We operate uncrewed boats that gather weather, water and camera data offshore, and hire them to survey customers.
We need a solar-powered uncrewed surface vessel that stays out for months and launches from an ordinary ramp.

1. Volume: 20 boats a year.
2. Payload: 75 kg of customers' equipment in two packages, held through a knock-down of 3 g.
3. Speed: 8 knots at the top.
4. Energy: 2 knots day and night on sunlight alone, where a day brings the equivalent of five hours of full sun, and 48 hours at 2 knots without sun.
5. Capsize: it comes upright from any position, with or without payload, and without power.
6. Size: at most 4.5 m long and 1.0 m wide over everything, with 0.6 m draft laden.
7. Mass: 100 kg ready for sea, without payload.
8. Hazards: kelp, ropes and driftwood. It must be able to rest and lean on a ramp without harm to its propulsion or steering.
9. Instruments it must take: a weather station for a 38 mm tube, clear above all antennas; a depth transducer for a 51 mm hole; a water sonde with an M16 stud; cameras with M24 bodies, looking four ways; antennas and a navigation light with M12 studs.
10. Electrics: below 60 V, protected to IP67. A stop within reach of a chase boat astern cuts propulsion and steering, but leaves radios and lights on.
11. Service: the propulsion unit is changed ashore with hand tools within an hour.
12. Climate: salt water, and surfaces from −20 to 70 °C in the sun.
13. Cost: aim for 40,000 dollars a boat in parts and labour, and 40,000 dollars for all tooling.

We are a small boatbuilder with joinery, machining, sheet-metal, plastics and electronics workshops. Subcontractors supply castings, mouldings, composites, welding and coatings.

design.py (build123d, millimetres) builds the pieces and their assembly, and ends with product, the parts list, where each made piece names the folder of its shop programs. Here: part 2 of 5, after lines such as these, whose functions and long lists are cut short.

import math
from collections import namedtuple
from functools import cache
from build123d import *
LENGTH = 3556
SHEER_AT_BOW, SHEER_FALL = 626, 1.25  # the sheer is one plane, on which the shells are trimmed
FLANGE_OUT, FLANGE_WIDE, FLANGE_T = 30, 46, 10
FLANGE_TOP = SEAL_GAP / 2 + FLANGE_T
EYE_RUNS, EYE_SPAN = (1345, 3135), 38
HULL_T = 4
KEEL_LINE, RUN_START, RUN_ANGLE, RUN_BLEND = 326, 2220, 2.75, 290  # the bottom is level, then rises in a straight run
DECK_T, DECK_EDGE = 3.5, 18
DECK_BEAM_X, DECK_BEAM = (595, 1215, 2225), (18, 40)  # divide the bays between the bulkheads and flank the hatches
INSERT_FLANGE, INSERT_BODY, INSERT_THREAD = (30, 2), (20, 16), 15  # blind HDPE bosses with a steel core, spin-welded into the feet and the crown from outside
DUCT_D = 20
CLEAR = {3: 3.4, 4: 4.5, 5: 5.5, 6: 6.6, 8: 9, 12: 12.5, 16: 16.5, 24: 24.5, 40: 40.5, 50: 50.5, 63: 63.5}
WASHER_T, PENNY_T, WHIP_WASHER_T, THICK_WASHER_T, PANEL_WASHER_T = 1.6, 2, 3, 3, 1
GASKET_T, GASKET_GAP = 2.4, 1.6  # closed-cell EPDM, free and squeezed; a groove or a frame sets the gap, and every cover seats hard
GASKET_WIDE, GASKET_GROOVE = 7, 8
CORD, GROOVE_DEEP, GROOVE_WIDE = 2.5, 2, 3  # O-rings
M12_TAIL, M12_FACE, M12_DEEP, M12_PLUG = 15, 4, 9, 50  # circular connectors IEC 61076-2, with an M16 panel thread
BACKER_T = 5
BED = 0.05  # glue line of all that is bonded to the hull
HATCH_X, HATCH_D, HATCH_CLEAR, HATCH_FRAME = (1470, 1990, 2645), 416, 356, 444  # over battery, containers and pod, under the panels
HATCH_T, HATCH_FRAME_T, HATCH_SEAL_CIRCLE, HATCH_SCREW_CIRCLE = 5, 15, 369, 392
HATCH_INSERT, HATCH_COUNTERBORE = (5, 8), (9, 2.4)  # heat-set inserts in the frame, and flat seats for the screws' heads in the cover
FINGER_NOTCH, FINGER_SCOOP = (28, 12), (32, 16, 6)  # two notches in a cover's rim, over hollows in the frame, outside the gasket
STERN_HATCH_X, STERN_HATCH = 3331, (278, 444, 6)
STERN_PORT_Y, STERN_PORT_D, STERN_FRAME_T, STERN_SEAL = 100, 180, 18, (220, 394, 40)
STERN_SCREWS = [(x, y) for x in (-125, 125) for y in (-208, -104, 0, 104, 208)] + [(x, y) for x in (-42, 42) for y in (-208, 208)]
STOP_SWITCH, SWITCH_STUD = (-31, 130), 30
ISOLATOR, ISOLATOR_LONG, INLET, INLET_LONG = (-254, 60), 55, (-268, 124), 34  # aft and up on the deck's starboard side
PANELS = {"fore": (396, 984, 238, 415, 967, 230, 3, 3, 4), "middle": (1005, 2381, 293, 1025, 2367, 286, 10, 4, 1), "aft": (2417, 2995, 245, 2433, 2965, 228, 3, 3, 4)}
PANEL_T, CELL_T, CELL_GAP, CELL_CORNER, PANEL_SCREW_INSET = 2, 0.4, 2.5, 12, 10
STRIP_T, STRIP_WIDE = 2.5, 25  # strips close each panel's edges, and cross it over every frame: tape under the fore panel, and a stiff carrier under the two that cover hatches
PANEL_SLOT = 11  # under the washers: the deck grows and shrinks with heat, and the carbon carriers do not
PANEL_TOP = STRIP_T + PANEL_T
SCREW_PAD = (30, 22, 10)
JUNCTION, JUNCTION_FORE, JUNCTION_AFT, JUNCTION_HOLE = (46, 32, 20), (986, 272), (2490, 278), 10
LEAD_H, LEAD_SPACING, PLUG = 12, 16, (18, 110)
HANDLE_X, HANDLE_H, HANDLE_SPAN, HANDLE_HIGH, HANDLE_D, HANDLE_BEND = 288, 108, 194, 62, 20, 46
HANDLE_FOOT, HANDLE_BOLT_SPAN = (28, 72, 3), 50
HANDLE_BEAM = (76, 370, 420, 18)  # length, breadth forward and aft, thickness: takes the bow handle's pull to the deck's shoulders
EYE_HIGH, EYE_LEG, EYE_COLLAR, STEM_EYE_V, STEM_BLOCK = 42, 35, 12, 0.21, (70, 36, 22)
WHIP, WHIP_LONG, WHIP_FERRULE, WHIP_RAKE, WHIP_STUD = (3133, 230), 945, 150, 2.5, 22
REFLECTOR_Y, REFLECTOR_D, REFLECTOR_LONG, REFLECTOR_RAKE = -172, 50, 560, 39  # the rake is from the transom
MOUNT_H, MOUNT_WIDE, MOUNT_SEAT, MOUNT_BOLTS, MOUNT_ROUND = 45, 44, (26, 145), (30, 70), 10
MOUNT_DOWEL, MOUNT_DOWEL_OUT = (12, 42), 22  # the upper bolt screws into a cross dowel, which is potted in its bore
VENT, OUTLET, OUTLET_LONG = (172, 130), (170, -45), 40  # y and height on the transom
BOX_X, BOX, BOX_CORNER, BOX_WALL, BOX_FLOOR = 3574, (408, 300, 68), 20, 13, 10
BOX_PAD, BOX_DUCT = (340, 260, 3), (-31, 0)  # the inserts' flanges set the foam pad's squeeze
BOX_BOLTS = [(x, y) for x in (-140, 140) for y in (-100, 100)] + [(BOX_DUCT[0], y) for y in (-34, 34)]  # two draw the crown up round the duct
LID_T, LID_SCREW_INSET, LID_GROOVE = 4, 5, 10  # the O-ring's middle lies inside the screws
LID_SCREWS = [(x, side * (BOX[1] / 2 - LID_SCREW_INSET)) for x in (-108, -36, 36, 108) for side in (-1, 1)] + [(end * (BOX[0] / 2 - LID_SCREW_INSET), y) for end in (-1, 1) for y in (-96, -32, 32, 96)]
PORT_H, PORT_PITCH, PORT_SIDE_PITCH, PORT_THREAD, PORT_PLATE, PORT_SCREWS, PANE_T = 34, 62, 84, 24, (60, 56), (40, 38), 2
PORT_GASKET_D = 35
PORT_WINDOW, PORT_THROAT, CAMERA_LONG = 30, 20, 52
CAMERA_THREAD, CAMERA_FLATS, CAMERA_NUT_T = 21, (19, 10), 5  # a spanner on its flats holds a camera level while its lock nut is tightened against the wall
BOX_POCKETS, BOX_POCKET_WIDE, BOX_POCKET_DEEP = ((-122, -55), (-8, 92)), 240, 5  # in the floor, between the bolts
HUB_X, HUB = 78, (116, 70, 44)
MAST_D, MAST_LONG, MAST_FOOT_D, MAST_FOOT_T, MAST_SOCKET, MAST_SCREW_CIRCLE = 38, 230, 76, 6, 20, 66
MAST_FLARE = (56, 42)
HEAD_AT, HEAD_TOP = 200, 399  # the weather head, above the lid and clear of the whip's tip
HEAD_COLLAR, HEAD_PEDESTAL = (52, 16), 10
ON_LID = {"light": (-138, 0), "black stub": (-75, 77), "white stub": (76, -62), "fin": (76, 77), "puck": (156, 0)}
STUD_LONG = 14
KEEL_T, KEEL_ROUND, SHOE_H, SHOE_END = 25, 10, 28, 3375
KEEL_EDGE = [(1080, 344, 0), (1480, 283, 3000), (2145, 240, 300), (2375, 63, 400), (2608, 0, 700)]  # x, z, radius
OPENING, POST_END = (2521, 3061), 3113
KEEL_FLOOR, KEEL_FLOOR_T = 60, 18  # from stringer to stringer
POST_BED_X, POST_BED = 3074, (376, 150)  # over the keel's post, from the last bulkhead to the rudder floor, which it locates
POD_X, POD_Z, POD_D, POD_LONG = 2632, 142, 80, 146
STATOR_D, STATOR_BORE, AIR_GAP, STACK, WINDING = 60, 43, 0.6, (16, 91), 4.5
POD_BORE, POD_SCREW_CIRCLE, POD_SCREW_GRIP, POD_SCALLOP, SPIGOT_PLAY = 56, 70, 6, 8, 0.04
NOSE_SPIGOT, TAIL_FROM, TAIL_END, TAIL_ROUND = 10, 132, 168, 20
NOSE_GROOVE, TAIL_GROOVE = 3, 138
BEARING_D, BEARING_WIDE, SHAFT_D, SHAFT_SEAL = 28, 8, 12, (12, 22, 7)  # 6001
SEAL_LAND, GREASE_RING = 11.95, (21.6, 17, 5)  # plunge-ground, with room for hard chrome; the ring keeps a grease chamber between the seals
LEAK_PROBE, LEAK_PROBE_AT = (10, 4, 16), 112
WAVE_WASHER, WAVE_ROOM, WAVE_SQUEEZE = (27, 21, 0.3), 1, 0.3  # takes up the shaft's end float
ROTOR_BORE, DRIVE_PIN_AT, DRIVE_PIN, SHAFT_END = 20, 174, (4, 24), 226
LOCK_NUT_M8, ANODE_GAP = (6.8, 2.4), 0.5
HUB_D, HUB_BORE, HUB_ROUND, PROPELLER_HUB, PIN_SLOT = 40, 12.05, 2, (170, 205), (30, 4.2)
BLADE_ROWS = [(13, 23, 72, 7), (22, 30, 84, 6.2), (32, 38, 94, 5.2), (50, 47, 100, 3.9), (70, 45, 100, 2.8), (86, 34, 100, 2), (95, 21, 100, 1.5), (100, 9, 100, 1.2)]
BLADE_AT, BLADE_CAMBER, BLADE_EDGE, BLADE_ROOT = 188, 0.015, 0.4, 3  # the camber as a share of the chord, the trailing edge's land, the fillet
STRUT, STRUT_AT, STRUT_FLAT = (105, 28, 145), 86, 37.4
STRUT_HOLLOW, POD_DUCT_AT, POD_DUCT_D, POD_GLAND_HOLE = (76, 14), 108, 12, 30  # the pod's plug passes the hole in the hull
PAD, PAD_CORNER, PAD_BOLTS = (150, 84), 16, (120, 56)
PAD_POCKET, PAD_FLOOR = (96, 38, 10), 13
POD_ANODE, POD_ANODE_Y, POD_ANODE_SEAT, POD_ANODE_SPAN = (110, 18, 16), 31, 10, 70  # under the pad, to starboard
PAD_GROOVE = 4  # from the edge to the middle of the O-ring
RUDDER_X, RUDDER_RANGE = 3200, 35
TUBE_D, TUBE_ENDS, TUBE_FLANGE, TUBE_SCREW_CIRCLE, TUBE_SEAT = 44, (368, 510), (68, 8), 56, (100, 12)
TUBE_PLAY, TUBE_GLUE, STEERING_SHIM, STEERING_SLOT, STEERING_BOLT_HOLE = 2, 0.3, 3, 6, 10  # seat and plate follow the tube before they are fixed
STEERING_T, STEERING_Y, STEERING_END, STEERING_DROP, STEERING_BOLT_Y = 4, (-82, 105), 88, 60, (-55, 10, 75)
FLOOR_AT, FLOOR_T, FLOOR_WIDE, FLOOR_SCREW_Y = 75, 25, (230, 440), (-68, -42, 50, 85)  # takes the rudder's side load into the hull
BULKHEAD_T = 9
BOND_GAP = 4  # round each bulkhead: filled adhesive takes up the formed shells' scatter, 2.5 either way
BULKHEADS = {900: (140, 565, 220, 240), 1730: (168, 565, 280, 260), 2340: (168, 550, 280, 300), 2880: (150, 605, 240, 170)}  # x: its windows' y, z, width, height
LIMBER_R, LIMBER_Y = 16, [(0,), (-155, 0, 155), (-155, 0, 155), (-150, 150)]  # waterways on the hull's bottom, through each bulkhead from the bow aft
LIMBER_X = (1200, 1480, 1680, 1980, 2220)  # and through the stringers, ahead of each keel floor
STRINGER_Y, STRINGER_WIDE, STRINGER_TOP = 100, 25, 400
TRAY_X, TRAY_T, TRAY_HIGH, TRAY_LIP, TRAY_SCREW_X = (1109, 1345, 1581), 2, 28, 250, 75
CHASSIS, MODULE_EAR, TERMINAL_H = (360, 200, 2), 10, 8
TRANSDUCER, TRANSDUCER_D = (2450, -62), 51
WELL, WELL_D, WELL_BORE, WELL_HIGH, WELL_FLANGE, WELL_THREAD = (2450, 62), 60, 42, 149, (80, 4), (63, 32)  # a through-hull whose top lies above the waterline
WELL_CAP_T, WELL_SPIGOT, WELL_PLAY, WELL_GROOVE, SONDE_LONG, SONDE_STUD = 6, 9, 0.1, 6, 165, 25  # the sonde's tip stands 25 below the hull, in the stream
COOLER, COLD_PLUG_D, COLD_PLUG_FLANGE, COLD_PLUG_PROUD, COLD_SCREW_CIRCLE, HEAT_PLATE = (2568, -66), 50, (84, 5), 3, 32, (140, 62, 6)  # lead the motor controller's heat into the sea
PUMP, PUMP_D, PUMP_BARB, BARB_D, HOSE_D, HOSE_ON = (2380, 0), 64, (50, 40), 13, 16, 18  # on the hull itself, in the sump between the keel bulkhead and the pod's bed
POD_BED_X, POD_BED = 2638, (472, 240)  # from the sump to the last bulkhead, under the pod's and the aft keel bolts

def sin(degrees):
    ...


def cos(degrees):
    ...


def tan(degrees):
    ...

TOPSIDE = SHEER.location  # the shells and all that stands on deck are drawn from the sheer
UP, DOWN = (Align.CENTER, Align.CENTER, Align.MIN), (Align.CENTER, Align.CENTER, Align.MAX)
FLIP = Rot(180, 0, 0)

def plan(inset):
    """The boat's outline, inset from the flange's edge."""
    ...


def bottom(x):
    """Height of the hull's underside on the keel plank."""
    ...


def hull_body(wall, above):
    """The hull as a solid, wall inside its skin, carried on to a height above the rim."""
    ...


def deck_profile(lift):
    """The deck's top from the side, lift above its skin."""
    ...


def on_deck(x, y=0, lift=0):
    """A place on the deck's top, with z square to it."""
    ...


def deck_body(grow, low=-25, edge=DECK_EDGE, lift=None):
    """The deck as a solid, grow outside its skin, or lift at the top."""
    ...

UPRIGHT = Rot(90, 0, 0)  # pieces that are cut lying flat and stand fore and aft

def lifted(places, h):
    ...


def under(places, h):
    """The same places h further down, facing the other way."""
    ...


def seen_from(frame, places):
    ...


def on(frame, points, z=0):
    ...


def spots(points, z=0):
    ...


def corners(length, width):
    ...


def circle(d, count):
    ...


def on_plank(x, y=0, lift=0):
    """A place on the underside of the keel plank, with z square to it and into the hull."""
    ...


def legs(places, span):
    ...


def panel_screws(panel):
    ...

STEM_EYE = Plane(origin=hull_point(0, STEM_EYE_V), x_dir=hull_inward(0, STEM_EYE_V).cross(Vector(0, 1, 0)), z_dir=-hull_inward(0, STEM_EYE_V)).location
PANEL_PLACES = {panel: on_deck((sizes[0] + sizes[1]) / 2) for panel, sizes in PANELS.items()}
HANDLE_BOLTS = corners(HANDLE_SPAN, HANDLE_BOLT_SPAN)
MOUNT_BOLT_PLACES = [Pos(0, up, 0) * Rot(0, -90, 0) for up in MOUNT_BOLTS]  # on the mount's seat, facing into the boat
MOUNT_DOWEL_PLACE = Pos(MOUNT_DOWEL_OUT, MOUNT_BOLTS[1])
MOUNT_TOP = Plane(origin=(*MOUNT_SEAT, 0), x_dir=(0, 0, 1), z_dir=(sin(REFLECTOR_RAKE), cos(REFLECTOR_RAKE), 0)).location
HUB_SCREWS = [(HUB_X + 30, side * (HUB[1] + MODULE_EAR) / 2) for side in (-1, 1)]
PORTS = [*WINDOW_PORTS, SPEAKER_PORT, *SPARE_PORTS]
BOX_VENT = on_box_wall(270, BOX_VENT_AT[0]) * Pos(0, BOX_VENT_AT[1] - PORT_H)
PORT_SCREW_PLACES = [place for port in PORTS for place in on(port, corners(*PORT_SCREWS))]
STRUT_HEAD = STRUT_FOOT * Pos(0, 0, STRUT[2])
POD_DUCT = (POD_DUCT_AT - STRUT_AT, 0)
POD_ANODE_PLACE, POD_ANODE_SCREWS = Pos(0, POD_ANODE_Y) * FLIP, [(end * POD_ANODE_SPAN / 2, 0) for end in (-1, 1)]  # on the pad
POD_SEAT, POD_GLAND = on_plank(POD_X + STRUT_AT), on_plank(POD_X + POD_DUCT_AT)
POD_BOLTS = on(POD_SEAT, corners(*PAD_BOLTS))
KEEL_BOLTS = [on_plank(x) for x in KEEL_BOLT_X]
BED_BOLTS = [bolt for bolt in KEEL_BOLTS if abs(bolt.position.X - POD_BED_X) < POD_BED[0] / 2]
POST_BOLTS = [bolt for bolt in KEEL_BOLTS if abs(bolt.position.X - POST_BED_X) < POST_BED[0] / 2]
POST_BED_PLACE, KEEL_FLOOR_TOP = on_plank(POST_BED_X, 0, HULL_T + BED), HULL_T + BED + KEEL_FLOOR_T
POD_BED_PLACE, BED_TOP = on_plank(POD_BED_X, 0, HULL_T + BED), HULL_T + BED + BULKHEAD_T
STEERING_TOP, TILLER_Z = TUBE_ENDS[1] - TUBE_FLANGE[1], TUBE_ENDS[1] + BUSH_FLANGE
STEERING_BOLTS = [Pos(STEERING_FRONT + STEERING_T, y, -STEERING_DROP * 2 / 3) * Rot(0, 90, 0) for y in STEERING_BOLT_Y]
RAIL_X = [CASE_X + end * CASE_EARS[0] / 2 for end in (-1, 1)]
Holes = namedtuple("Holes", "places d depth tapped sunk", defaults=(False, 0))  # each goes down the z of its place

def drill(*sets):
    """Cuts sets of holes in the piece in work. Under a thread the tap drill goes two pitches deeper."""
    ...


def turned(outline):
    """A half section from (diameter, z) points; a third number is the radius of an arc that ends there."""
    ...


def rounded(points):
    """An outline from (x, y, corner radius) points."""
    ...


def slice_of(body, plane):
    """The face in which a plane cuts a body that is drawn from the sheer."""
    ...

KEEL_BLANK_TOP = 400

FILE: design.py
KEEL_OUTLINE = [*KEEL_EDGE, (SHOE_END, 0, 13), (SHOE_END, SHOE_H, 13), (POST_END, SHOE_H, 130), (POST_END, KEEL_BLANK_TOP, 0), (OPENING[1], KEEL_BLANK_TOP, 0),
                (OPENING[1], SHOE_H, 50), (OPENING[0], SHOE_H, 160), (OPENING[0], KEEL_BLANK_TOP, 0), (KEEL_EDGE[0][0], KEEL_BLANK_TOP, 0)]
KEEL_TIP = 1215  # cut off blunt
ABOVE_KEEL = [(KEEL_TIP, KEEL_LINE - BED, 0), (RUN_START, KEEL_LINE - BED, RUN_BLEND / tan(RUN_ANGLE)), (LENGTH, bottom(LENGTH) - BED, 0), (LENGTH, 500, 0), (0, 500, 0), (0, 0, 0), (KEEL_TIP, 0, 0)]
KEEL_HOLES = [Holes(seen_from(UPRIGHT, KEEL_BOLTS), 8, 29, True)]


def make_keel():
    with BuildPart() as keel:
        extrude(rounded(KEEL_OUTLINE), KEEL_T / 2, both=True)
        fillet(keel.edges().group_by(Axis.Z)[0] + keel.edges().group_by(Axis.Z)[-1], KEEL_ROUND)
        extrude(rounded(ABOVE_KEEL), KEEL_T, both=True, mode=Mode.SUBTRACT)
        drill(*KEEL_HOLES)
    return keel.part


def across_hull(x):
    """The plane of a bulkhead: x runs across the boat and y up."""
    return Plane.YZ.offset(x)


@cache
def bulkhead_room(x):
    """The hull's and the deck's inside at a bulkhead's narrow face, the breadth between the flanges, and the height at which the bond ends under them."""
    narrow = x + math.copysign(BULKHEAD_T / 2, x - 2000)
    inside_flange = plan(FLANGE_WIDE + 2).intersect(Axis((narrow, 0, 0), (0, 1, 0)))[0].length
    step = SHEER_AT_BOW - narrow * tan(SHEER_FALL) - FLANGE_TOP - 5
    return slice_of(hull_body(HULL_T, 35), across_hull(narrow)), slice_of(deck_body(-DECK_T, -35), across_hull(narrow)), inside_flange, step


def waterways(x, grow):
    """The limber holes at a bulkhead and the room for stringers that pass it, grow larger all round."""
    number = sorted(BULKHEADS).index(x)
    with BuildSketch() as ways:
        with Locations(*[(y, bulkhead_room(x)[0].intersect(Axis((y, 0, 0), (0, 1, 0)))[0].bounding_box().min.Y) for y in LIMBER_Y[number]]):
            Circle(LIMBER_R + grow)
        if number == 1:
            with Locations((-STRINGER_Y, STRINGER_TOP + grow + BED), (STRINGER_Y, STRINGER_TOP + grow + BED)):
                RectangleRounded(STRINGER_WIDE + 2 * (grow + BED), 200, grow + BED, align=(Align.CENTER, Align.MAX))
    return ways.sketch


@cache
def bulkhead_outline(x):
    hull, deck, inside_flange, step = bulkhead_room(x)
    with BuildSketch() as outline:
        add(Face(deck.outer_wire().offset_2d(-BOND_GAP)))
        with Locations((0, step - 2)):
            Rectangle(inside_flange, 1000, align=(Align.CENTER, Align.MIN), mode=Mode.INTERSECT)
        add(Face(hull.outer_wire().offset_2d(-BOND_GAP)).split(Plane.XZ.offset(-step), Keep.TOP))
        fillet([v for v in outline.vertices() if abs(v.Y - step) < 0.1 and abs(v.X) < inside_flange / 2 + 0.1], 3.5)
        add(waterways(x, BOND_GAP), mode=Mode.SUBTRACT)
    return outline.sketch


def bulkhead(x):
    """A frame across the hull that also carries the deck."""
    y, z, width, height = BULKHEADS[x]
    with BuildPart() as frame:
        with BuildSketch():
            add(bulkhead_outline(x))
            with Locations((-y, z), (y, z)):
                RectangleRounded(width, height, 50, mode=Mode.SUBTRACT)
        extrude(amount=BULKHEAD_T / 2, both=True)
        if x == max(BULKHEADS):
            drill(Holes([Pos(p.position.Y, STEERING_TOP + p.position.Z, BULKHEAD_T / 2) for p in STEERING_BOLTS], STEERING_BOLT_HOLE, BULKHEAD_T))
    return frame.part


def make_bond(x):
    """The adhesive in which a bulkhead is set, held at its height from the sheer; it also seals the plywood in the limber holes. Its coves are left off"""
    step = bulkhead_room(x)[3]
    with BuildPart() as bond:
        with BuildSketch():
            Rectangle(1000, step, align=(Align.CENTER, Align.MIN))
            add([bulkhead_outline(x), waterways(x, 0)], mode=Mode.SUBTRACT)
        extrude(amount=BULKHEAD_T / 2, both=True)
        add(Pos(0, BED) * across_hull(x).location.inverse() * TOPSIDE * hull_body(HULL_T, 35), mode=Mode.INTERSECT)
    return bond.part


def make_packing(x):
    """The filler on a bulkhead's top. It is cast against release film, with the deck bolted down on its spacers, so that the deck bears on it and still lifts off."""
    inside_flange, step = bulkhead_room(x)[2:]
    with BuildPart() as packing:
        with BuildSketch(Plane(origin=(0, step + 2 * FLANGE_TOP, 0))):
            Rectangle(inside_flange - 4 * BOND_GAP, 300, align=(Align.CENTER, Align.MIN))
        extrude(amount=BULKHEAD_T / 2, both=True)
        extrude(bulkhead_outline(x), BULKHEAD_T, both=True, mode=Mode.SUBTRACT)
        add(Pos(0, -BED) * across_hull(x).location.inverse() * TOPSIDE * deck_body(-DECK_T, -35), mode=Mode.INTERSECT)
    return packing.part


def make_bow_bulkhead():
    return bulkhead(sorted(BULKHEADS)[0])


def make_battery_bulkhead():
    return bulkhead(sorted(BULKHEADS)[1])


def make_keel_bulkhead():
    return bulkhead(sorted(BULKHEADS)[2])


def make_steering_bulkhead():
    return bulkhead(sorted(BULKHEADS)[3])


STRINGER_SCREW_X = [x + end * TRAY_SCREW_X for x in TRAY_X for end in (-1, 1)] + RAIL_X
STRINGER_HOLES = [Holes([Pos(x, STRINGER_TOP) * Rot(-90, 0, 0) for x in STRINGER_SCREW_X], 3, 22)]


def make_stringer():
    front, _, back, _ = sorted(BULKHEADS)
    with BuildPart() as stringer:
        with BuildSketch():
            add(Pos(0, BED) * slice_of(hull_body(HULL_T, 35), Plane.XZ.offset(STRINGER_Y + STRINGER_WIDE / 2)))
            with Locations(((front + back) / 2, 0)):
                Rectangle(back - front - BULKHEAD_T - 2 * BED, 2 * STRINGER_TOP, mode=Mode.INTERSECT)
            with Locations(*[(x, bottom(x) + HULL_T) for x in LIMBER_X]):
                Circle(LIMBER_R, mode=Mode.SUBTRACT)
        extrude(amount=STRINGER_WIDE / 2, both=True)
        drill(*STRINGER_HOLES)
    return stringer.part


def make_pod_bed():
    holes = ((BED_BOLTS + POD_BOLTS, CLEAR[8]), ([POD_GLAND], POD_GLAND_HOLE), ([on_plank(*TRANSDUCER)], TRANSDUCER_D + 1), ([on_plank(*WELL)], WELL_THREAD[0] + 1), ([on_plank(*COOLER)], COLD_PLUG_D + 1),
             ([on_plank(*PUMP)], PUMP_D + 6))
    return plate(*POD_BED, BULKHEAD_T, 20, *[Holes(seen_from(POD_BED_PLACE, lifted(places, BED_TOP)), d, BULKHEAD_T) for places, d in holes])


def make_keel_floor():
    return plate(KEEL_FLOOR, 2 * STRINGER_Y - STRINGER_WIDE - 0.5, KEEL_FLOOR_T, 4, pierced(CENTRE, CLEAR[8], KEEL_FLOOR_T))


def make_post_bed():
    holes = ((POST_BOLTS, CLEAR[8]), ([on_plank(RUDDER_X)], TUBE_SEAT[0] + 2 * TUBE_PLAY))
    return plate(*POST_BED, KEEL_FLOOR_T, 6, *[Holes(seen_from(POST_BED_PLACE, lifted(places, KEEL_FLOOR_TOP)), d, KEEL_FLOOR_T) for places, d in holes])


def across_deck(x):
    """The plane of a deck beam: x runs across the boat and y up from the deck's top."""
    return Plane(on_deck(x) * Plane.YZ.location)


def deck_beam(x):
    wide, deep = DECK_BEAM
    narrow = across_deck(x).offset(math.copysign(wide / 2, x - 2000))
    with BuildPart() as beam:
        with BuildSketch():
            add(Pos(0, -BED) * narrow.to_local_coords(ShapeList(deck_body(-DECK_T, -35).intersect(narrow)).faces()[0]))
            Rectangle(2000, 2 * (DECK_T + deep), mode=Mode.INTERSECT)
        extrude(amount=wide / 2, both=True)
    return beam.part


def make_fore_beam():
    return deck_beam(DECK_BEAM_X[0])


def make_battery_beam():
    return deck_beam(DECK_BEAM_X[1])


def make_container_beam():
    return deck_beam(DECK_BEAM_X[2])


def make_handle_beam():
    """x runs across the boat and y forward."""
    length, fore, aft, t = HANDLE_BEAM
    with BuildPart() as beam:
        extrude(rounded([(-aft / 2, -length / 2, 6), (aft / 2, -length / 2, 6), (fore / 2, length / 2, 6), (-fore / 2, length / 2, 6)]), t, dir=(0, 0, 1))
        drill(pierced(HANDLE_BOLTS, 6.2, t))  # close, for the sealant in which the bolts are set
    return beam.part


FLOOR_TOP = STEERING_TOP - STEERING_T
FLOOR_HOLES = [Holes([Pos(y, FLOOR_TOP) * Rot(-90, 0, 0) for y in FLOOR_SCREW_Y], 3, 20)]


def make_rudder_floor():
    """A beam across the hull under the steering plate; x runs across the boat and y up."""
    aft, (top, foot) = RUDDER_X + FLOOR_AT + FLOOR_T / 2, FLOOR_WIDE
    low = bottom(aft)
    with BuildPart() as floor:
        with BuildSketch():
            add(rounded([(-foot / 2, low, 0), (foot / 2, low, 0), (foot / 2, low + 35, 10), (top / 2, FLOOR_TOP, 10), (-top / 2, FLOOR_TOP, 10), (-foot / 2, low + 35, 10)]))
            add(Pos(0, BED) * slice_of(hull_body(HULL_T, 35), Plane.YZ.offset(aft)), mode=Mode.INTERSECT)
            with Locations(*[(y, low + HULL_T) for y in (-110, 110)]):
                Circle(LIMBER_R, mode=Mode.SUBTRACT)  # limber holes, beside the post's bed
        extrude(amount=FLOOR_T / 2, both=True)
        drill(*FLOOR_HOLES)
    return floor.part


def make_stem_block():
    with BuildPart() as block:
        with BuildSketch():
            RectangleRounded(*STEM_BLOCK[:2], 8)
        extrude(amount=-STEM_BLOCK[2])
        add(Pos(0, 0, -BED) * STEM_EYE.inverse() * hull_body(HULL_T, 35), mode=Mode.INTERSECT)
        drill(Holes(legs([Pos()], EYE_SPAN), CLEAR[6], STEM_BLOCK[2]))
    return block.part


# ================================================================ Hatches and deck fittings
def plate(length, width, t, corner, *holes):
    """A flat plate with round corners."""
    with BuildPart() as flat:
        with BuildSketch():
            RectangleRounded(length, width, corner)
        extrude(amount=t)
        drill(*holes)
    return flat.part


def disc(d, t, *holes):
    with BuildPart() as flat:
        Cylinder(d / 2, t, align=UP)
        drill(*holes)
    return flat.part


def pierced(points, d, t):
    return Holes(spots(points, t), d, t)


def tapped(points, d, t):
    return Holes(spots(points, t), d, t, True)


CENTRE = [(0, 0)]
HATCH_SCREWS = circle(HATCH_SCREW_CIRCLE, 12)
HATCH_REBATE = HATCH_T - DECK_T
HATCH_FRAME_HOLES = [Holes(spots(HATCH_SCREWS, HATCH_FRAME_T - HATCH_REBATE), HATCH_INSERT[0], HATCH_INSERT[1] + 1.5)]  # blind, in the land outside the gasket
HATCH_COVER_HOLES = [Holes(spots(HATCH_SCREWS, HATCH_T), *HATCH_COUNTERBORE), pierced(HATCH_SCREWS, CLEAR[4], HATCH_T)]
FINGER_SCOOPS = [Pos(0, side * ((HATCH_D - FINGER_SCOOP[1]) / 2 - 0.5)) for side in (-1, 1)]
STERN_PORTS = [(0, -STERN_PORT_Y), (0, STERN_PORT_Y)]
STERN_FRAME_HOLES = [Holes(spots(STERN_SCREWS, STERN_FRAME_T), 5, 13.5, True)]
STERN_HATCH_HOLES = [pierced(STERN_SCREWS, CLEAR[5], STERN_HATCH[2]), pierced([STOP_SWITCH], CLEAR[16], STERN_HATCH[2])]
SCREW_PAD_HOLES = [Holes(spots(CENTRE, SCREW_PAD[2]), 4, 6, True)]
HANDLE_BACKER_HOLES = [tapped([(0, side * HANDLE_BOLT_SPAN / 2) for side in (-1, 1)], 6, BACKER_T)]


def band(length, width, corner, wide):
    """A strip this wide, whose middle is a rectangle with round corners."""
    with BuildSketch() as strip:
        RectangleRounded(length + wide, width + wide, corner + wide / 2)
        RectangleRounded(length - wide, width - wide, corner - wide / 2, mode=Mode.SUBTRACT)
    return strip.sketch


def cord_ring(length, width, corner):
    """An O-ring as it lies in such a groove."""
    with BuildSketch() as middle:
        RectangleRounded(length, width, corner)
    path = middle.wire()
    with BuildPart() as ring:
        with BuildSketch(Plane(origin=path @ 0, z_dir=path % 0)):
            Circle(CORD / 2)
        sweep(path=path)
    return ring.part


def make_hatch_frame():
    land = HATCH_FRAME_T - HATCH_REBATE
    with BuildPart() as frame:
        add(disc(HATCH_FRAME, HATCH_FRAME_T, pierced(CENTRE, HATCH_CLEAR, HATCH_FRAME_T), Holes(spots(CENTRE, HATCH_FRAME_T), HATCH_D, HATCH_REBATE), *HATCH_FRAME_HOLES))
        add(sleeve(HATCH_SEAL_CIRCLE + GASKET_GROOVE, HATCH_SEAL_CIRCLE - GASKET_GROOVE, land - GASKET_GAP, land), mode=Mode.SUBTRACT)
        with BuildSketch(Plane.XY.offset(land)), Locations(*FINGER_SCOOPS):
            SlotOverall(*FINGER_SCOOP[:2])
        extrude(amount=-FINGER_SCOOP[2], mode=Mode.SUBTRACT)
    return frame.part


def make_hatch_gasket():
    return disc(HATCH_SEAL_CIRCLE + GASKET_WIDE, GASKET_T, pierced(CENTRE, HATCH_SEAL_CIRCLE - GASKET_WIDE, GASKET_T))


def make_hatch_cover():
    d, (wide, deep) = HATCH_D - 2, FINGER_NOTCH
    return disc(d, HATCH_T, *HATCH_COVER_HOLES, pierced([(0, side * ((d + wide) / 2 - deep)) for side in (-1, 1)], wide, HATCH_T))


def make_stern_frame():
    length, width, _ = STERN_HATCH
    with BuildPart() as rim:
        with BuildSketch():
            RectangleRounded(length, width, 20)
            RectangleRounded(length - 56, width - 44, 40, mode=Mode.SUBTRACT)
        extrude(amount=STERN_FRAME_T)
        drill(*STERN_FRAME_HOLES)
    return rim.part


def make_stern_gasket():
    with BuildPart() as gasket:
        extrude(band(*STERN_SEAL, GASKET_WIDE), GASKET_T)
    return gasket.part


def make_stern_hatch():
    with BuildPart() as hatch:
        add(plate(*STERN_HATCH, 20, *STERN_HATCH_HOLES))
        extrude(band(*STERN_SEAL, GASKET_GROOVE), GASKET_GAP, mode=Mode.SUBTRACT)
    return hatch.part


def make_screw_pad():
    return plate(*SCREW_PAD, 6, *SCREW_PAD_HOLES)


def make_handle_backer():
    return plate(*HANDLE_FOOT[:2], BACKER_T, 10, *HANDLE_BACKER_HOLES)


MOUNT_HOLES = [Holes(lifted([MOUNT_DOWEL_PLACE], MOUNT_WIDE / 2), MOUNT_DOWEL[0] + 0.2, MOUNT_WIDE), Holes(MOUNT_BOLT_PLACES[:1], 8, 33, True), Holes(MOUNT_BOLT_PLACES[1:], CLEAR[8], 34), Holes([MOUNT_TOP], 8, 20, True)]


MOUNT_AFT, MOUNT_FORE = [(MOUNT_SEAT[0] + side * 25 * cos(REFLECTOR_RAKE), MOUNT_SEAT[1] - side * 25 * sin(REFLECTOR_RAKE)) for side in (1, -1)]
MOUNT_OUTLINE = [(0, 0, 18), (MOUNT_AFT[0] + 5, 0, 0), (MOUNT_AFT[0] + 5, MOUNT_AFT[1] - 5 * tan(REFLECTOR_RAKE), 0), (*MOUNT_FORE, 2), (0, MOUNT_FORE[1], 2)]
MOUNT_BACK = [(-20, 0, 0), (MOUNT_AFT[0], 0, 24), (MOUNT_AFT[0], MOUNT_FORE[1], 0), (-20, MOUNT_FORE[1], 0)]  # its lower and aft edges are rounded


def make_reflector_mount():
    with BuildPart() as mount:
        extrude(rounded(MOUNT_BACK), MOUNT_WIDE / 2, both=True)
        fillet([e for e in mount.edges().filter_by(Plane.XY) if e.center().X > 0 and e.center().Y < MOUNT_FORE[1] - 1], MOUNT_ROUND)
        extrude(rounded(MOUNT_OUTLINE), MOUNT_WIDE, both=True, mode=Mode.INTERSECT)
        drill(*MOUNT_HOLES)
    return mount.part


def make_cross_dowel():
    d, length = MOUNT_DOWEL
    with BuildPart() as dowel:
        Cylinder(d / 2, length)
        Cylinder(4, d + 2, rotation=(0, 90, 0), mode=Mode.SUBTRACT)
        with Locations((0, 0, length / 2)):
            Box(d, 1.6, 2, align=DOWN, mode=Mode.SUBTRACT)
    return dowel.part


def deck_skin(panel, low, high):
    """A layer that lies on the deck's top, in a panel's own frame."""
    lower, upper = deck_profile(low), deck_profile(high)
    ends = [Edge.make_line(lower @ t, upper @ t) for t in (0, 1)]
    layer = Solid.extrude(Face(Wire([*lower.edges(), *upper.edges(), *ends])), (0, 800, 0))
    return PANEL_PLACES[panel].inverse() * Pos(0, -400, 0) * layer


def panel_length(panel):
    return (PANELS[panel][1] - PANELS[panel][0]) / PANEL_PLACES[panel].x_axis.direction.X


def panel_holes(panel):
    """The screws' holes. In a panel on a carrier they are slots that point at its centre, which so stays in its place."""
    with BuildPart() as holes:
        for place in seen_from(PANEL_PLACES[panel], panel_screws(panel)):
            with BuildSketch(Plane(place)):
                if panel == "fore":
                    Circle(CLEAR[4] / 2)
                else:
                    SlotOverall(PANEL_SLOT, CLEAR[4], rotation=math.degrees(math.atan2(place.position.Y, place.position.X)))
        extrude(amount=2 * PANEL_TOP, both=True)
    return holes.part


def make_panel(panel):
    with BuildPart() as backing:
        with BuildSketch():
            RectangleRounded(panel_length(panel), 2 * PANELS[panel][2], 8)
        extrude(amount=30, both=True)
        add(deck_skin(panel, STRIP_T, PANEL_TOP), mode=Mode.INTERSECT)
        add(panel_holes(panel), mode=Mode.SUBTRACT)
    return backing.part

def make_strips(panel):
    """The tape or the carrier under a panel."""
    front, back, half = PANELS[panel][:3]
    frames = [on_deck(x) for x in (*DECK_BEAM_X, *BULKHEADS) if front + 2 * STRIP_WIDE < x < back - 2 * STRIP_WIDE]
    with BuildPart() as strips:
        with BuildSketch():
            RectangleRounded(panel_length(panel), 2 * half, 8)
            Rectangle(panel_length(panel) - 2 * STRIP_WIDE, 2 * (half - STRIP_WIDE), mode=Mode.SUBTRACT)
            with Locations(*[(frame.position.X, 0) for frame in seen_from(PANEL_PLACES[panel], frames)]):
                Rectangle(STRIP_WIDE, 2 * half)
        extrude(amount=30, both=True)
        add(deck_skin(panel, 0, STRIP_T), mode=Mode.INTERSECT)
        add(panel_holes(panel), mode=Mode.SUBTRACT)
    return strips.part


def make_cells(panel):
    front, back, _, cells_front, cells_back, half, along, across, strips = PANELS[panel]
    length, width = (cells_back - cells_front) / along, 2 * half / across
    with BuildPart() as cells:
        with BuildSketch(Plane(origin=((cells_front + cells_back - front - back) / 2, 0, 0))) as field:
            with GridLocations(length, width, along, across):
                Rectangle(length - CELL_GAP, width - CELL_GAP)
            chamfer(field.vertices(), CELL_CORNER)
            if strips > 1:
                with GridLocations(length, 0, along, 1):
                    with GridLocations(length / strips, 0, strips - 1, 1):
                        Rectangle(CELL_GAP / 2, 2 * half, mode=Mode.SUBTRACT)
            with GridLocations(0, width, 1, across):
                Rectangle(along * length - CELL_GAP, 4)  # ribbons from cell to cell
            with Locations(((1 - along) * length / 2 - length / 8, 0)):
                Rectangle(4, 2 * half - CELL_GAP)
        extrude(amount=30, both=True)
        add(deck_skin(panel, PANEL_TOP, PANEL_TOP + CELL_T), mode=Mode.INTERSECT)
    return cells.part


def make_junction_box():
    length, width, high = JUNCTION
    with BuildPart() as box:
        with BuildSketch():
            RectangleRounded(length, width, 6)
        extrude(amount=high)
        fillet(box.edges().group_by(Axis.Z)[-1], 4)
        with BuildSketch(Plane(origin=(length / 2 - 4, 0, LEAD_H), x_dir=(0, 1, 0), z_dir=(1, 0, 0))):
            with GridLocations(LEAD_SPACING, 0, 2, 1):
                RegularPolygon(5.5, 6, major_radius=False)
        extrude(amount=14)
    return box.part


def make_lead_plug():
    d, length = PLUG
    with BuildPart() as plug:
        half = [(10, length / 2), (d - 3, length / 2 - 6), (d - 3, length / 2 - 18), (d - 6, length / 2 - 18), (d - 6, length / 2 - 22), (d, length / 2 - 24)]
        revolve(turned([(0, length / 2), *half, *[(a, -z) for a, z in half[::-1]], (0, -length / 2)]), Axis.Z)
        with Locations((0, -LEAD_H, 0)):
            Box(10, LEAD_H, 76, align=(Align.CENTER, Align.MIN, Align.CENTER))  # adhesive saddle
    return plug.part


def hoop(span, high, d, radius):
    """A bent bar that stands on z = 0."""
    with BuildPart() as bar:
        with BuildLine(Plane.XZ):
            FilletPolyline((-span / 2, 0), (-span / 2, high - d / 2), (span / 2, high - d / 2), (span / 2, 0), radius=radius)
        with BuildSketch():
            with Locations((-span / 2, 0)):
                Circle(d / 2)
        sweep()
    return bar.part


def make_handle():
    wide, length, t = HANDLE_FOOT
    with BuildPart() as handle:
        add(hoop(HANDLE_SPAN, HANDLE_HIGH, HANDLE_D, HANDLE_BEND))
        with BuildSketch():
            with Locations(*legs([Pos()], HANDLE_SPAN)):
                SlotOverall(length, wide, rotation=90)
        extrude(amount=t)
        drill(pierced(HANDLE_BOLTS, CLEAR[6], t))
    return handle.part


def make_eye(base=None):
    with BuildPart() as eye:
        add(hoop(EYE_SPAN, EYE_HIGH, 6, EYE_SPAN / 2 - 0.5))
        with Locations(*legs([Pos()], EYE_SPAN)):
            Cylinder(EYE_COLLAR / 2, 3, align=UP)
            Cylinder(3, EYE_LEG, align=DOWN)
        if base:
            with BuildSketch():
                SlotOverall(*base)
            extrude(amount=2)
    return eye.part


def spun(*outline):
    """A round bought part, from its outline between two points on the axis."""
    with BuildPart() as part:
        revolve(turned([(0, outline[0][1]), *outline, (0, outline[-1][1])]), Axis.Z)
    return part.part


def sleeve(d, bore, low, high):
    with BuildPart() as part:
        revolve(turned([(bore, low), (d, low), (d, high), (bore, high)]), Axis.Z)
    return part.part


SWITCH_SOCKET, WHIP_SOCKET, SONDE_SOCKET = Pos(0, 0, -SWITCH_STUD) * FLIP, Pos(0, 0, -WHIP_STUD) * FLIP, Pos(0, 0, SONDE_STUD)


def socketed(unit, mouth):
    """A unit with an M12 socket in the end of its stud, so that it passes its hole and its nut without a lead."""
    with BuildPart() as part:
        add(unit)
        drill(Holes([mouth], 12, M12_DEEP))
    return part.part


def make_whip_base():
    return socketed(spun((16, -WHIP_STUD), (16, 0), (70, 0), (70, 5), (62, 8), (26, 10)), WHIP_SOCKET)


def make_whip_coil():
    return spun((24, 10), (24, 40), (19, 42), (19, WHIP_FERRULE - 22))


def make_whip_cap():
    return spun((22, WHIP_FERRULE - 22), (22, WHIP_FERRULE - 4), (16, WHIP_FERRULE))


def make_whip():
    tip = WHIP_LONG - WHIP_FERRULE
    with BuildPart() as whip:
        add(spun((11, -2), (11, 20), (3.5, 32), (2.5, tip - 14), (6, tip - 14), (6, tip - 3), (3, tip)), rotation=(0, WHIP_RAKE, 0))
        split(bisect_by=Plane.XY)
    return whip.part


def make_reflector_foot():
    return spun((8, -16), (8, 0), (REFLECTOR_D + 4, 0), (REFLECTOR_D + 4, 30))


def make_reflector_tube():
    return sleeve(REFLECTOR_D, REFLECTOR_D - 4, 30, REFLECTOR_LONG - 24)


def make_reflector_vanes():
    inside, low, high = REFLECTOR_D - 4.2, 30, REFLECTOR_LONG - 24
    with BuildPart() as vanes:
        with Locations((0, 0, low)):
            for turn in (0, 90):
                Box(inside - 0.2, 0.8, high - low, rotation=(0, 0, turn), align=UP)
        with Locations(*[(0, 0, low + (high - low) * k / 11) for k in range(1, 11)]):
            Cylinder(inside / 2, 0.8)
    return vanes.part


def make_reflector_cap():
    return spun((REFLECTOR_D + 4, REFLECTOR_LONG - 24), (REFLECTOR_D + 4, REFLECTOR_LONG - 3), (REFLECTOR_D - 2, REFLECTOR_LONG))


def make_stop_switch():
    return socketed(spun((16, -SWITCH_STUD), (16, 0), (28, 0), (28, 4), (24, 7), (18, 7), (18, 12), (16, 13)), SWITCH_SOCKET)


def make_vent():
    return spun((12, -16), (12, 0), (22, 0), (22, 8), (16, 11))


def make_arch_vent():
    return spun((16, -10), (16, 0), (24, 0), (24, 9), (18, 12))


def make_isolator():
    with BuildPart() as isolator:
        add(spun((36, -ISOLATOR_LONG), (36, -22), (40, -22), (40, 0), (56, 0), (56, 5), (46, 8), (26, 8), (26, 12)))
        with BuildSketch(Plane.XY.offset(12)):
            SlotOverall(40, 10)
        extrude(amount=13)  # the knob's grip
    return isolator.part


def make_charge_inlet():
    return spun((22, -INLET_LONG), (22, -20), (24, -20), (24, 0), (34, 0), (34, 4), (27, 4), (27, 7), (31, 7), (31, 20), (27, 22))


def make_outlet():
    with BuildPart() as outlet:
        revolve(turned([(10, -OUTLET_LONG), (BARB_D, -OUTLET_LONG), (BARB_D, -18), (16, -18), (16, 0), (32, 0), (32, 2), (26, 4), (10, 4)]), Axis.Z)
    return outlet.part


# ================================================================ Sensor box
BOX_HOLES = [Holes(spots(BOX_BOLTS, BOX_FLOOR), CLEAR[8], BOX_FLOOR), Holes(spots([BOX_DUCT], BOX_FLOOR), DUCT_D, BOX_FLOOR), Holes(spots(LID_SCREWS, BOX[2]), 4, 13, True),
             Holes(spots(HUB_SCREWS, BOX_FLOOR), 3, 7, True)]
BOX_WALL_HOLES = [Holes(PORTS, PORT_THREAD, BOX_WALL, True), Holes([BOX_VENT], 6, BOX_WALL, True), Holes(PORT_SCREW_PLACES, 3, 8, True)]
MAST_SCREWS = circle(MAST_SCREW_CIRCLE, 4)
PORT_PLATE_HOLES = [pierced(corners(*PORT_SCREWS), CLEAR[3], 2 * PANE_T)]
LID_HOLES = [tapped(MAST_SCREWS, 4, LID_T), pierced(LID_SCREWS, CLEAR[4], LID_T)]
LID_SEAL = (BOX[0] - 2 * LID_GROOVE, BOX[1] - 2 * LID_GROOVE, BOX_CORNER - LID_GROOVE)


def make_sensor_box():
    length, width, high = BOX
    with BuildPart() as box:
        with BuildSketch():
            RectangleRounded(length, width, BOX_CORNER)
        extrude(amount=high)
        with BuildSketch(Plane.XY.offset(BOX_FLOOR)):
            RectangleRounded(length - 2 * BOX_WALL, width - 2 * BOX_WALL, 12)
        extrude(amount=high, mode=Mode.SUBTRACT)
        for start, end in BOX_POCKETS:
            with BuildSketch(Plane.XY.offset(BOX_FLOOR)), Locations(((start + end) / 2, 0)):
                RectangleRounded(end - start, BOX_POCKET_WIDE, 12)
            extrude(amount=-BOX_POCKET_DEEP, mode=Mode.SUBTRACT)
        extrude(Pos(0, 0, high) * band(*LID_SEAL, GROOVE_WIDE), -GROOVE_DEEP, mode=Mode.SUBTRACT)
        drill(*BOX_HOLES, *BOX_WALL_HOLES)
    return box.part


def make_box_pad():
    return plate(*BOX_PAD, 20, pierced(BOX_BOLTS, INSERT_FLANGE[0] + 1, BOX_PAD[2]), pierced([BOX_DUCT], DUCT_D, BOX_PAD[2]))


def make_lid():
    return plate(*BOX[:2], LID_T, BOX_CORNER, pierced(ON_LID.values(), CLEAR[12], LID_T), pierced(CENTRE, DUCT_D, LID_T), *LID_HOLES)


def port_plate(t, *openings):
    return plate(*PORT_PLATE, t, 6, pierced(corners(*PORT_SCREWS), CLEAR[3], t), *openings)


def make_port_gasket():
    return disc(PORT_GASKET_D, GASKET_T, pierced(CENTRE, PORT_THROAT, GASKET_T))


def make_port_frame():
    """The hard seat round a port's gasket."""
    return port_plate(GASKET_GAP, pierced(CENTRE, PORT_GASKET_D + 1, GASKET_GAP))


def make_pane():
    return port_plate(PANE_T)


def make_bezel():
    return port_plate(PANE_T, pierced(CENTRE, PORT_WINDOW, PANE_T))


def make_blank_plate():
    return port_plate(2 * PANE_T)


def make_grille():
    return port_plate(2 * PANE_T, pierced(CENTRE + circle(15, 6), 4.5, 2 * PANE_T))


def make_camera():
    across, long = CAMERA_FLATS
    with BuildPart() as camera:
        add(spun((22, -CAMERA_LONG), (22, -CAMERA_THREAD), (PORT_THREAD, -CAMERA_THREAD), (PORT_THREAD, -0.5), (18, -0.5), (13, -3)))
        with Locations(*[(side * (across / 2 + 2), 0, -CAMERA_LONG) for side in (-1, 1)]):
            Box(4, PORT_THREAD, long, align=UP, mode=Mode.SUBTRACT)
    return camera.part


def make_box_vent():
    return spun((6, -8), (6, 0), (14, 0), (14, 3), (10, 5))


def make_speaker():
    return spun((22, -CAMERA_LONG), (22, -CAMERA_THREAD), (PORT_THREAD, -CAMERA_THREAD), (PORT_THREAD, 0), (PORT_THROAT, 0), (6, -10))


def make_hub():
    with BuildPart() as hub:
        with BuildSketch():
            with Locations((HUB_X, 0)):
                RectangleRounded(*HUB[:2], 5)
        extrude(amount=HUB[2])
        with BuildSketch():
            with Locations((HUB_SCREWS[0][0], 0)):
                SlotOverall(HUB[1] + 2 * MODULE_EAR, 16, rotation=90)
        extrude(amount=2)
        drill(pierced(HUB_SCREWS, CLEAR[3], 2))
    return hub.part


MAST_FOOT_OUTSIDE = [(MAST_FOOT_D, 0), (MAST_FOOT_D, MAST_FOOT_T - 1), (MAST_FOOT_D - 2, MAST_FOOT_T), (MAST_FLARE[0], MAST_FOOT_T), (MAST_FLARE[1], MAST_FOOT_T + MAST_SOCKET)]
MAST_FOOT_INSIDE = [(MAST_D + 1.1, MAST_FOOT_T + MAST_SOCKET), (MAST_D + 0.1, MAST_FOOT_T + MAST_SOCKET - 0.5), (MAST_D + 0.1, MAST_FOOT_T), (DUCT_D, MAST_FOOT_T), (DUCT_D, 0)]
MAST_FOOT_HOLES = [pierced(MAST_SCREWS, CLEAR[4], MAST_FOOT_T)]


def make_mast_foot():
    with BuildPart() as foot:
        revolve(turned(MAST_FOOT_OUTSIDE + MAST_FOOT_INSIDE), Axis.Z)
        drill(*MAST_FOOT_HOLES)
    return foot.part


def make_mast():
    return sleeve(MAST_D, MAST_D - 4, 0, MAST_LONG)


HEAD_SET_SCREWS = [Rot(0, 0, turn) * Pos(MAST_D / 2 + 10, 0, HEAD_AT + HEAD_COLLAR[1] / 2) * Rot(0, 90, 0) for turn in (60, 180, 300)]
HEAD_DISH, HEAD_ROOF = HEAD_TOP - 72, HEAD_TOP - 13
WIND_TRANSDUCERS = on(Rot(0, 0, 45), circle(70, 4), HEAD_DISH)


def make_weather_head():
    socket, (collar, high) = MAST_FOOT_T + MAST_LONG, HEAD_COLLAR
    neck = [(collar, HEAD_AT), (collar, HEAD_AT + high), (collar - 6, HEAD_AT + high), (collar - 6, HEAD_AT + high + 3), (collar - 2, HEAD_AT + high + 3), (collar, socket), (62, socket + 12), (76, socket + 14)]
    louvres = [point for z in (socket + 14, socket + 28, socket + 42) for point in ((76, z + 4), (108, z), (112, z), (112, z + 3), (96, z + 11), (76, z + 12))]
    with BuildPart() as head:
        revolve(turned([(0, socket), (MAST_D + 0.2, socket), (MAST_D + 0.2, HEAD_AT), *neck, *louvres,
                        (70, HEAD_DISH - 28), (92, HEAD_DISH - 18), (128, HEAD_DISH - 10), (135, HEAD_DISH - 6), (135, HEAD_DISH), (0, HEAD_DISH)]), Axis.Z)
        revolve(turned([(0, HEAD_ROOF), (135, HEAD_ROOF), (135, HEAD_ROOF + 6), (110, HEAD_TOP - 2), (40, HEAD_TOP), (0, HEAD_TOP)]), Axis.Z)
        with Locations(*spots(circle(118, 4), HEAD_DISH)):
            Cylinder(3, HEAD_ROOF - HEAD_DISH, align=UP)
        with Locations(*WIND_TRANSDUCERS):
            Cone(11, 8, HEAD_PEDESTAL, align=UP)
        drill(Holes(HEAD_SET_SCREWS, 5, 12))
    return head.part


def make_wind_transducer():
    return spun((14, 0), (14, 7), (9, 11))


def studded(*outline):
    """A lid fitting with its M12 stud."""
    return spun((12, -STUD_LONG), (12, 0), *outline)


def make_black_stub():
    return studded((46, 0), (46, 60), (30, 68, -8))


def make_white_stub():
    return studded((42, 0), (42, 14), (38, 18), (34, 111), (10, 123, -12))


def make_puck():
    return studded((55, 0), (55, 12), (39, 20, -8))


def make_fin():
    with BuildPart() as fin:
        for z, x, length, width in ((0, 0, 76, 34), (28, -6, 58, 24), (60, -20, 26, 10)):
            with BuildSketch(Plane.XY.offset(z)):
                with Locations((x, 0)):
                    Ellipse(length / 2, width / 2)
        loft()
        Cylinder(6, STUD_LONG, align=DOWN)
    return fin.part


def make_light_base():
    with BuildPart() as base:
        with BuildSketch():
            SlotOverall(62, 46)
        extrude(amount=6)
        Cylinder(6, STUD_LONG, align=DOWN)
    return base.part


def make_light_lens():
    """One colour's half of the dome."""
    with BuildPart() as lens:
        with BuildSketch(Plane.XY.offset(6)):
            SlotOverall(58, 42)
        extrude(amount=20)
        fillet(lens.edges().group_by(Axis.Z)[-1], 16)
        split(bisect_by=Plane.XZ)
    return lens.part


# ================================================================ Pod
POD_SCREWS = circle(POD_SCREW_CIRCLE, 4)
HOUSING_OUTSIDE = [(POD_D - 1, 0), (POD_D, 0.5), (POD_D, POD_LONG - 0.5), (POD_D - 1, POD_LONG)]
HOUSING_INSIDE = [(POD_BORE + 1.2, POD_LONG), (POD_BORE, POD_LONG - 1.5), (POD_BORE, STACK[1]), (STATOR_D, STACK[1]), (STATOR_D, 1.5), (STATOR_D + 1.2, 0)]
HOUSING_TOP = Rot(-90, 0, 0) * Pos(0, 0, STRUT_FLAT)
HOUSING_END_HOLES = [Holes(under(spots(POD_SCREWS), 0) + spots(POD_SCREWS, POD_LONG), 4, 12, True)]
HOUSING_TOP_HOLES = [Holes(on(HOUSING_TOP, [(0, -POD_DUCT_AT)]), POD_DUCT_D, 12)]


def make_pod_housing():
    with BuildPart() as housing:
        revolve(turned(HOUSING_OUTSIDE + HOUSING_INSIDE), Axis.Z)
        split(bisect_by=Plane(HOUSING_TOP), keep=Keep.BOTTOM)  # the strut's seat
        drill(*HOUSING_END_HOLES, *HOUSING_TOP_HOLES)
    return housing.part


def groove(d, z):
    return turned([(d - 2 * GROOVE_DEEP, z), (d + 1, z), (d + 1, z + GROOVE_WIDE), (d - 2 * GROOVE_DEEP, z + GROOVE_WIDE)])


def screw_scallops():
    """Room for the heads of the pod's screws, open to the outside."""
    with BuildSketch() as scallops:
        with PolarLocations(POD_D / 2, len(POD_SCREWS), 180 / len(POD_SCREWS)):
            SlotCenterToCenter(POD_D - POD_SCREW_CIRCLE, POD_SCALLOP)
    return scallops.sketch


NOSE_DOME = [(0, -POD_D / 2), (POD_D, 0, -POD_D / 2)]
NOSE_SPIGOT_OUTSIDE = [(STATOR_D - SPIGOT_PLAY, 0), (STATOR_D - SPIGOT_PLAY, NOSE_SPIGOT - 1), (STATOR_D - 1.2, NOSE_SPIGOT)]
NOSE_INSIDE = [(BEARING_D + 1, NOSE_SPIGOT), (BEARING_D, NOSE_SPIGOT - 0.5), (BEARING_D, NOSE_SPIGOT - BEARING_WIDE), (22, NOSE_SPIGOT - BEARING_WIDE), (22, -12)]
NOSE_SEATS = under(spots(POD_SCREWS), POD_SCREW_GRIP)


def make_pod_nose():
    with BuildPart() as nose:
        revolve(turned([*NOSE_DOME, *NOSE_SPIGOT_OUTSIDE, *NOSE_INSIDE, (0, NOSE_INSIDE[-1][1])]), Axis.Z)
        revolve(groove(STATOR_D, NOSE_GROOVE), Axis.Z, mode=Mode.SUBTRACT)
        extrude(Pos(0, 0, -POD_SCREW_GRIP) * screw_scallops(), -POD_D / 2, mode=Mode.SUBTRACT)
        drill(Holes(NOSE_SEATS, CLEAR[4], POD_SCREW_GRIP))
    return nose.part


SEAL_SEAT = TAIL_END - 2 * SHAFT_SEAL[2] - GREASE_RING[2] - 0.5
TAIL_SPIGOT_OUTSIDE = [(POD_BORE - 1.2, TAIL_FROM), (POD_BORE - SPIGOT_PLAY, TAIL_FROM + 1), (POD_BORE - SPIGOT_PLAY, POD_LONG)]
TAIL_OUTSIDE = [(POD_D, POD_LONG), (POD_D, TAIL_END - TAIL_ROUND), (POD_D - 2 * TAIL_ROUND, TAIL_END, -TAIL_ROUND)]
TAIL_SEAL_BORE = [(SHAFT_SEAL[1] + 0.6, TAIL_END), (SHAFT_SEAL[1], TAIL_END - 0.5), (SHAFT_SEAL[1], SEAL_SEAT), (16, SEAL_SEAT)]
WAVE_SEAT = TAIL_FROM + BEARING_WIDE + WAVE_ROOM
TAIL_BEARING_BORE = [(16, WAVE_SEAT + 2), (22, WAVE_SEAT + 2), (22, WAVE_SEAT), (BEARING_D, WAVE_SEAT), (BEARING_D, TAIL_FROM + 0.5), (BEARING_D + 1, TAIL_FROM)]
TAIL_SEATS = spots(POD_SCREWS, POD_LONG + POD_SCREW_GRIP)


def make_pod_tail():
    with BuildPart() as tail:
        revolve(turned([*TAIL_SPIGOT_OUTSIDE, *TAIL_OUTSIDE, *TAIL_SEAL_BORE, *TAIL_BEARING_BORE]), Axis.Z)
        revolve(groove(POD_BORE, TAIL_GROOVE), Axis.Z, mode=Mode.SUBTRACT)
        extrude(Pos(0, 0, POD_LONG + POD_SCREW_GRIP) * screw_scallops(), TAIL_ROUND, mode=Mode.SUBTRACT)
        drill(Holes(TAIL_SEATS, CLEAR[4], POD_SCREW_GRIP))
    return tail.part


def make_grease_ring():
    d, bore, t = GREASE_RING
    return disc(d, t, pierced(CENTRE, bore, t))


def make_leak_probe():
    with BuildPart() as probe:
        with Locations((0, -POD_BORE / 2, LEAK_PROBE_AT)):
            Box(*LEAK_PROBE, align=(Align.CENTER, Align.MIN, Align.CENTER))
        Cylinder(POD_BORE / 2 - BED, POD_LONG, align=UP, mode=Mode.INTERSECT)
    return probe.part


SHAFT_FROM, JOURNAL = NOSE_SPIGOT - BEARING_WIDE, SHAFT_D + 0.01
SHAFT_FORE = [(SHAFT_D - 1, SHAFT_FROM), (JOURNAL, SHAFT_FROM + 0.5), (JOURNAL, NOSE_SPIGOT), (16, NOSE_SPIGOT), (16, STACK[0] - 2), (ROTOR_BORE - 1, STACK[0] - 2), (ROTOR_BORE - 0.03, STACK[0] - 1), (ROTOR_BORE - 0.03, STACK[1]), (24, STACK[1])]
SHAFT_AFT = [(24, STACK[1] + 4), (16, STACK[1] + 8), (16, TAIL_FROM), (JOURNAL, TAIL_FROM), (JOURNAL, TAIL_FROM + BEARING_WIDE + 1), (SEAL_LAND, TAIL_FROM + BEARING_WIDE + 2),
             (SEAL_LAND, PROPELLER_HUB[1] - 6), (SHAFT_D - 2, PROPELLER_HUB[1] - 3), (8, PROPELLER_HUB[1] - 3), (8, SHAFT_END - 1), (6, SHAFT_END)]
DRIVE_PIN_PLACE = Pos(0, 0, DRIVE_PIN_AT) * Rot(-90, 0, 0)
SHAFT_HOLES = [Holes(lifted([DRIVE_PIN_PLACE], SHAFT_D / 2), DRIVE_PIN[0], SHAFT_D)]


def make_shaft():
    with BuildPart() as shaft:
        revolve(turned([(0, SHAFT_FROM), *SHAFT_FORE, *SHAFT_AFT, (0, SHAFT_END)]), Axis.Z)
        drill(*SHAFT_HOLES)
    return shaft.part


def blade_foil(radius, width, pitch, thick):
    """A NACA 16 section on a parabolic camber line, laid on the helix; its back faces forward."""
    def half(s):
        share = 0.9897 * s ** 0.5 - 0.2393 * s - 0.041 * s ** 2 - 0.5594 * s ** 3 if s < 0.5 else 2.325 * (1 - s) - 3.3 * (1 - s) ** 2 + 1.3 * (1 - s) ** 3
        return share * (thick - BLADE_EDGE / 2) + s * BLADE_EDGE / 2

    def skin(s, side):
        x = (s - 0.5) * width
        way = Vector(2 * math.pi * (radius + x * x / radius), 0, pitch).normalized()
        out = 4 * s * (1 - s) * BLADE_CAMBER * width + side * half(s)
        return Vector(x, radius, BLADE_AT + pitch * math.atan2(x, radius) / (2 * math.pi)) + Vector(way.Z, 0, -way.X) * out

    points = [skin((k / 10) ** 2, math.copysign(1, k)) for k in range(-10, 11)]
    return Face(Wire([Edge.make_spline(points, parameters=list(range(21))), Edge.make_line(points[-1], points[0])]))


def make_propeller():
    low, high = PROPELLER_HUB
    with BuildPart() as blade:
        loft([blade_foil(*row) for row in BLADE_ROWS])
    with BuildPart() as propeller:
        with Locations((0, 0, low)):
            Cylinder(HUB_D / 2, high - low, align=UP)
        fillet(propeller.edges().sort_by(Axis.Z)[-1], HUB_ROUND)
        with PolarLocations(0, 2):
            add(blade.part)
        fillet([e for e in propeller.edges().filter_by(GeomType.BSPLINE) if abs(math.hypot((e @ 0.5).X, (e @ 0.5).Y) - HUB_D / 2) < 0.01], BLADE_ROOT)
        with BuildSketch(Plane.XY.offset(low)):
            SlotOverall(*PIN_SLOT, rotation=90)
        extrude(amount=DRIVE_PIN_AT + DRIVE_PIN[0] / 2 - low, mode=Mode.SUBTRACT)
        drill(Holes(spots(CENTRE, high), HUB_BORE, high - low))
    return propeller.part


ANODE_SEAT = PENNY_T + sum(LOCK_NUT_M8)


def make_anode():
    """A cone that covers the propeller's nut and jams against it."""
    with BuildPart() as anode:
        revolve(turned([(26, ANODE_GAP), (HUB_D - 4, ANODE_GAP), (22, 24, -60), (0, 32, -12), (0, 24), (8, 24), (8, ANODE_SEAT), (18, ANODE_SEAT), (18, 4), (26, 4)]), Axis.Z)
        with Locations((-18, 0, 12), (18, 0, 12)):
            Box(12, 30, 20, align=UP, mode=Mode.SUBTRACT)  # spanner flats
    return anode.part


def make_wave_washer():
    outer, bore, t = WAVE_WASHER
    rise = WAVE_ROOM + WAVE_SQUEEZE - t
    rim = lambda d: Edge.make_spline([Vector(d / 2 * cos(a), d / 2 * sin(a), rise * (1 + cos(3 * a)) / 2) for a in range(0, 360, 15)], periodic=True)
    with BuildPart() as washer:
        add(Solid.extrude(Face.make_surface_from_curves(rim(bore), rim(outer)), (0, 0, t)))
    return washer.part


def make_stator():
    with BuildPart() as stack:
        add(sleeve(STATOR_D - 0.05, STATOR_BORE, *STACK))
        with Locations((0, 0, STACK[0])):
            with PolarLocations(STATOR_BORE / 2, 18):
                Box(2.4, 1.2, STACK[1] - STACK[0], align=UP, mode=Mode.SUBTRACT)  # slot mouths
    return stack.part


def make_end_winding():
    with BuildPart() as winding:
        add(sleeve(POD_BORE - 2, STATOR_BORE + 2, 0, WINDING))
        fillet(winding.edges().group_by(Axis.Z)[-1], 1.5)
    return winding.part


def make_rotor():
    outer = STATOR_BORE - 2 * AIR_GAP
    with BuildPart() as rotor:
        add(sleeve(outer, ROTOR_BORE, *STACK))
        with Locations((0, 0, STACK[0])):
            with PolarLocations(outer / 2, 20):
                Box(4, 0.5, STACK[1] - STACK[0], align=UP, mode=Mode.SUBTRACT)  # between the magnets
    return rotor.part


def make_strut():
    chord, thick, high = STRUT
    with BuildPart() as strut:
        with BuildSketch():
            Ellipse(chord / 2, thick / 2)
            Ellipse(STRUT_HOLLOW[0] / 2, STRUT_HOLLOW[1] / 2, mode=Mode.SUBTRACT)
        extrude(amount=high)
    return strut.part


PAD_FACE = STRUT_HEAD.inverse() * POD_SEAT * Pos(0, 0, -BED)
PAD_SEAL = (PAD[0] - 2 * PAD_GROOVE, PAD[1] - 2 * PAD_GROOVE, PAD_CORNER - PAD_GROOVE)
PAD_HOLES = [Holes(on(PAD_FACE, corners(*PAD_BOLTS)), 8, 13, True), Holes(on(POD_ANODE_PLACE, POD_ANODE_SCREWS), 5, 11, True)]  # blind, so that no water comes up the threads
PAD_GLAND_HOLES = [pierced([POD_DUCT], POD_DUCT_D, PAD_FLOOR), Holes(spots([POD_DUCT], PAD_FLOOR), 16, 9, True)]


def make_pod_pad():
    with BuildPart() as pad:
        with BuildSketch():
            RectangleRounded(*PAD, PAD_CORNER)
        extrude(amount=30)
        with BuildSketch(Plane.XY.offset(PAD_FLOOR)):
            RectangleRounded(*PAD_POCKET)
        extrude(amount=30, mode=Mode.SUBTRACT)
        split(bisect_by=Plane(PAD_FACE), keep=Keep.BOTTOM)
        extrude(PAD_FACE * band(*PAD_SEAL, GROOVE_WIDE), -GROOVE_DEEP, mode=Mode.SUBTRACT)
        drill(*PAD_HOLES, *PAD_GLAND_HOLES)
    return pad.part


def make_pod_anode():
    length, width, high = POD_ANODE
    with BuildPart() as anode:
        with BuildSketch():
            SlotOverall(length, width)
        extrude(amount=high, taper=6)
        drill(pierced(POD_ANODE_SCREWS, CLEAR[5], high), Holes(spots(POD_ANODE_SCREWS, high), 10, high - POD_ANODE_SEAT))
    return anode.part
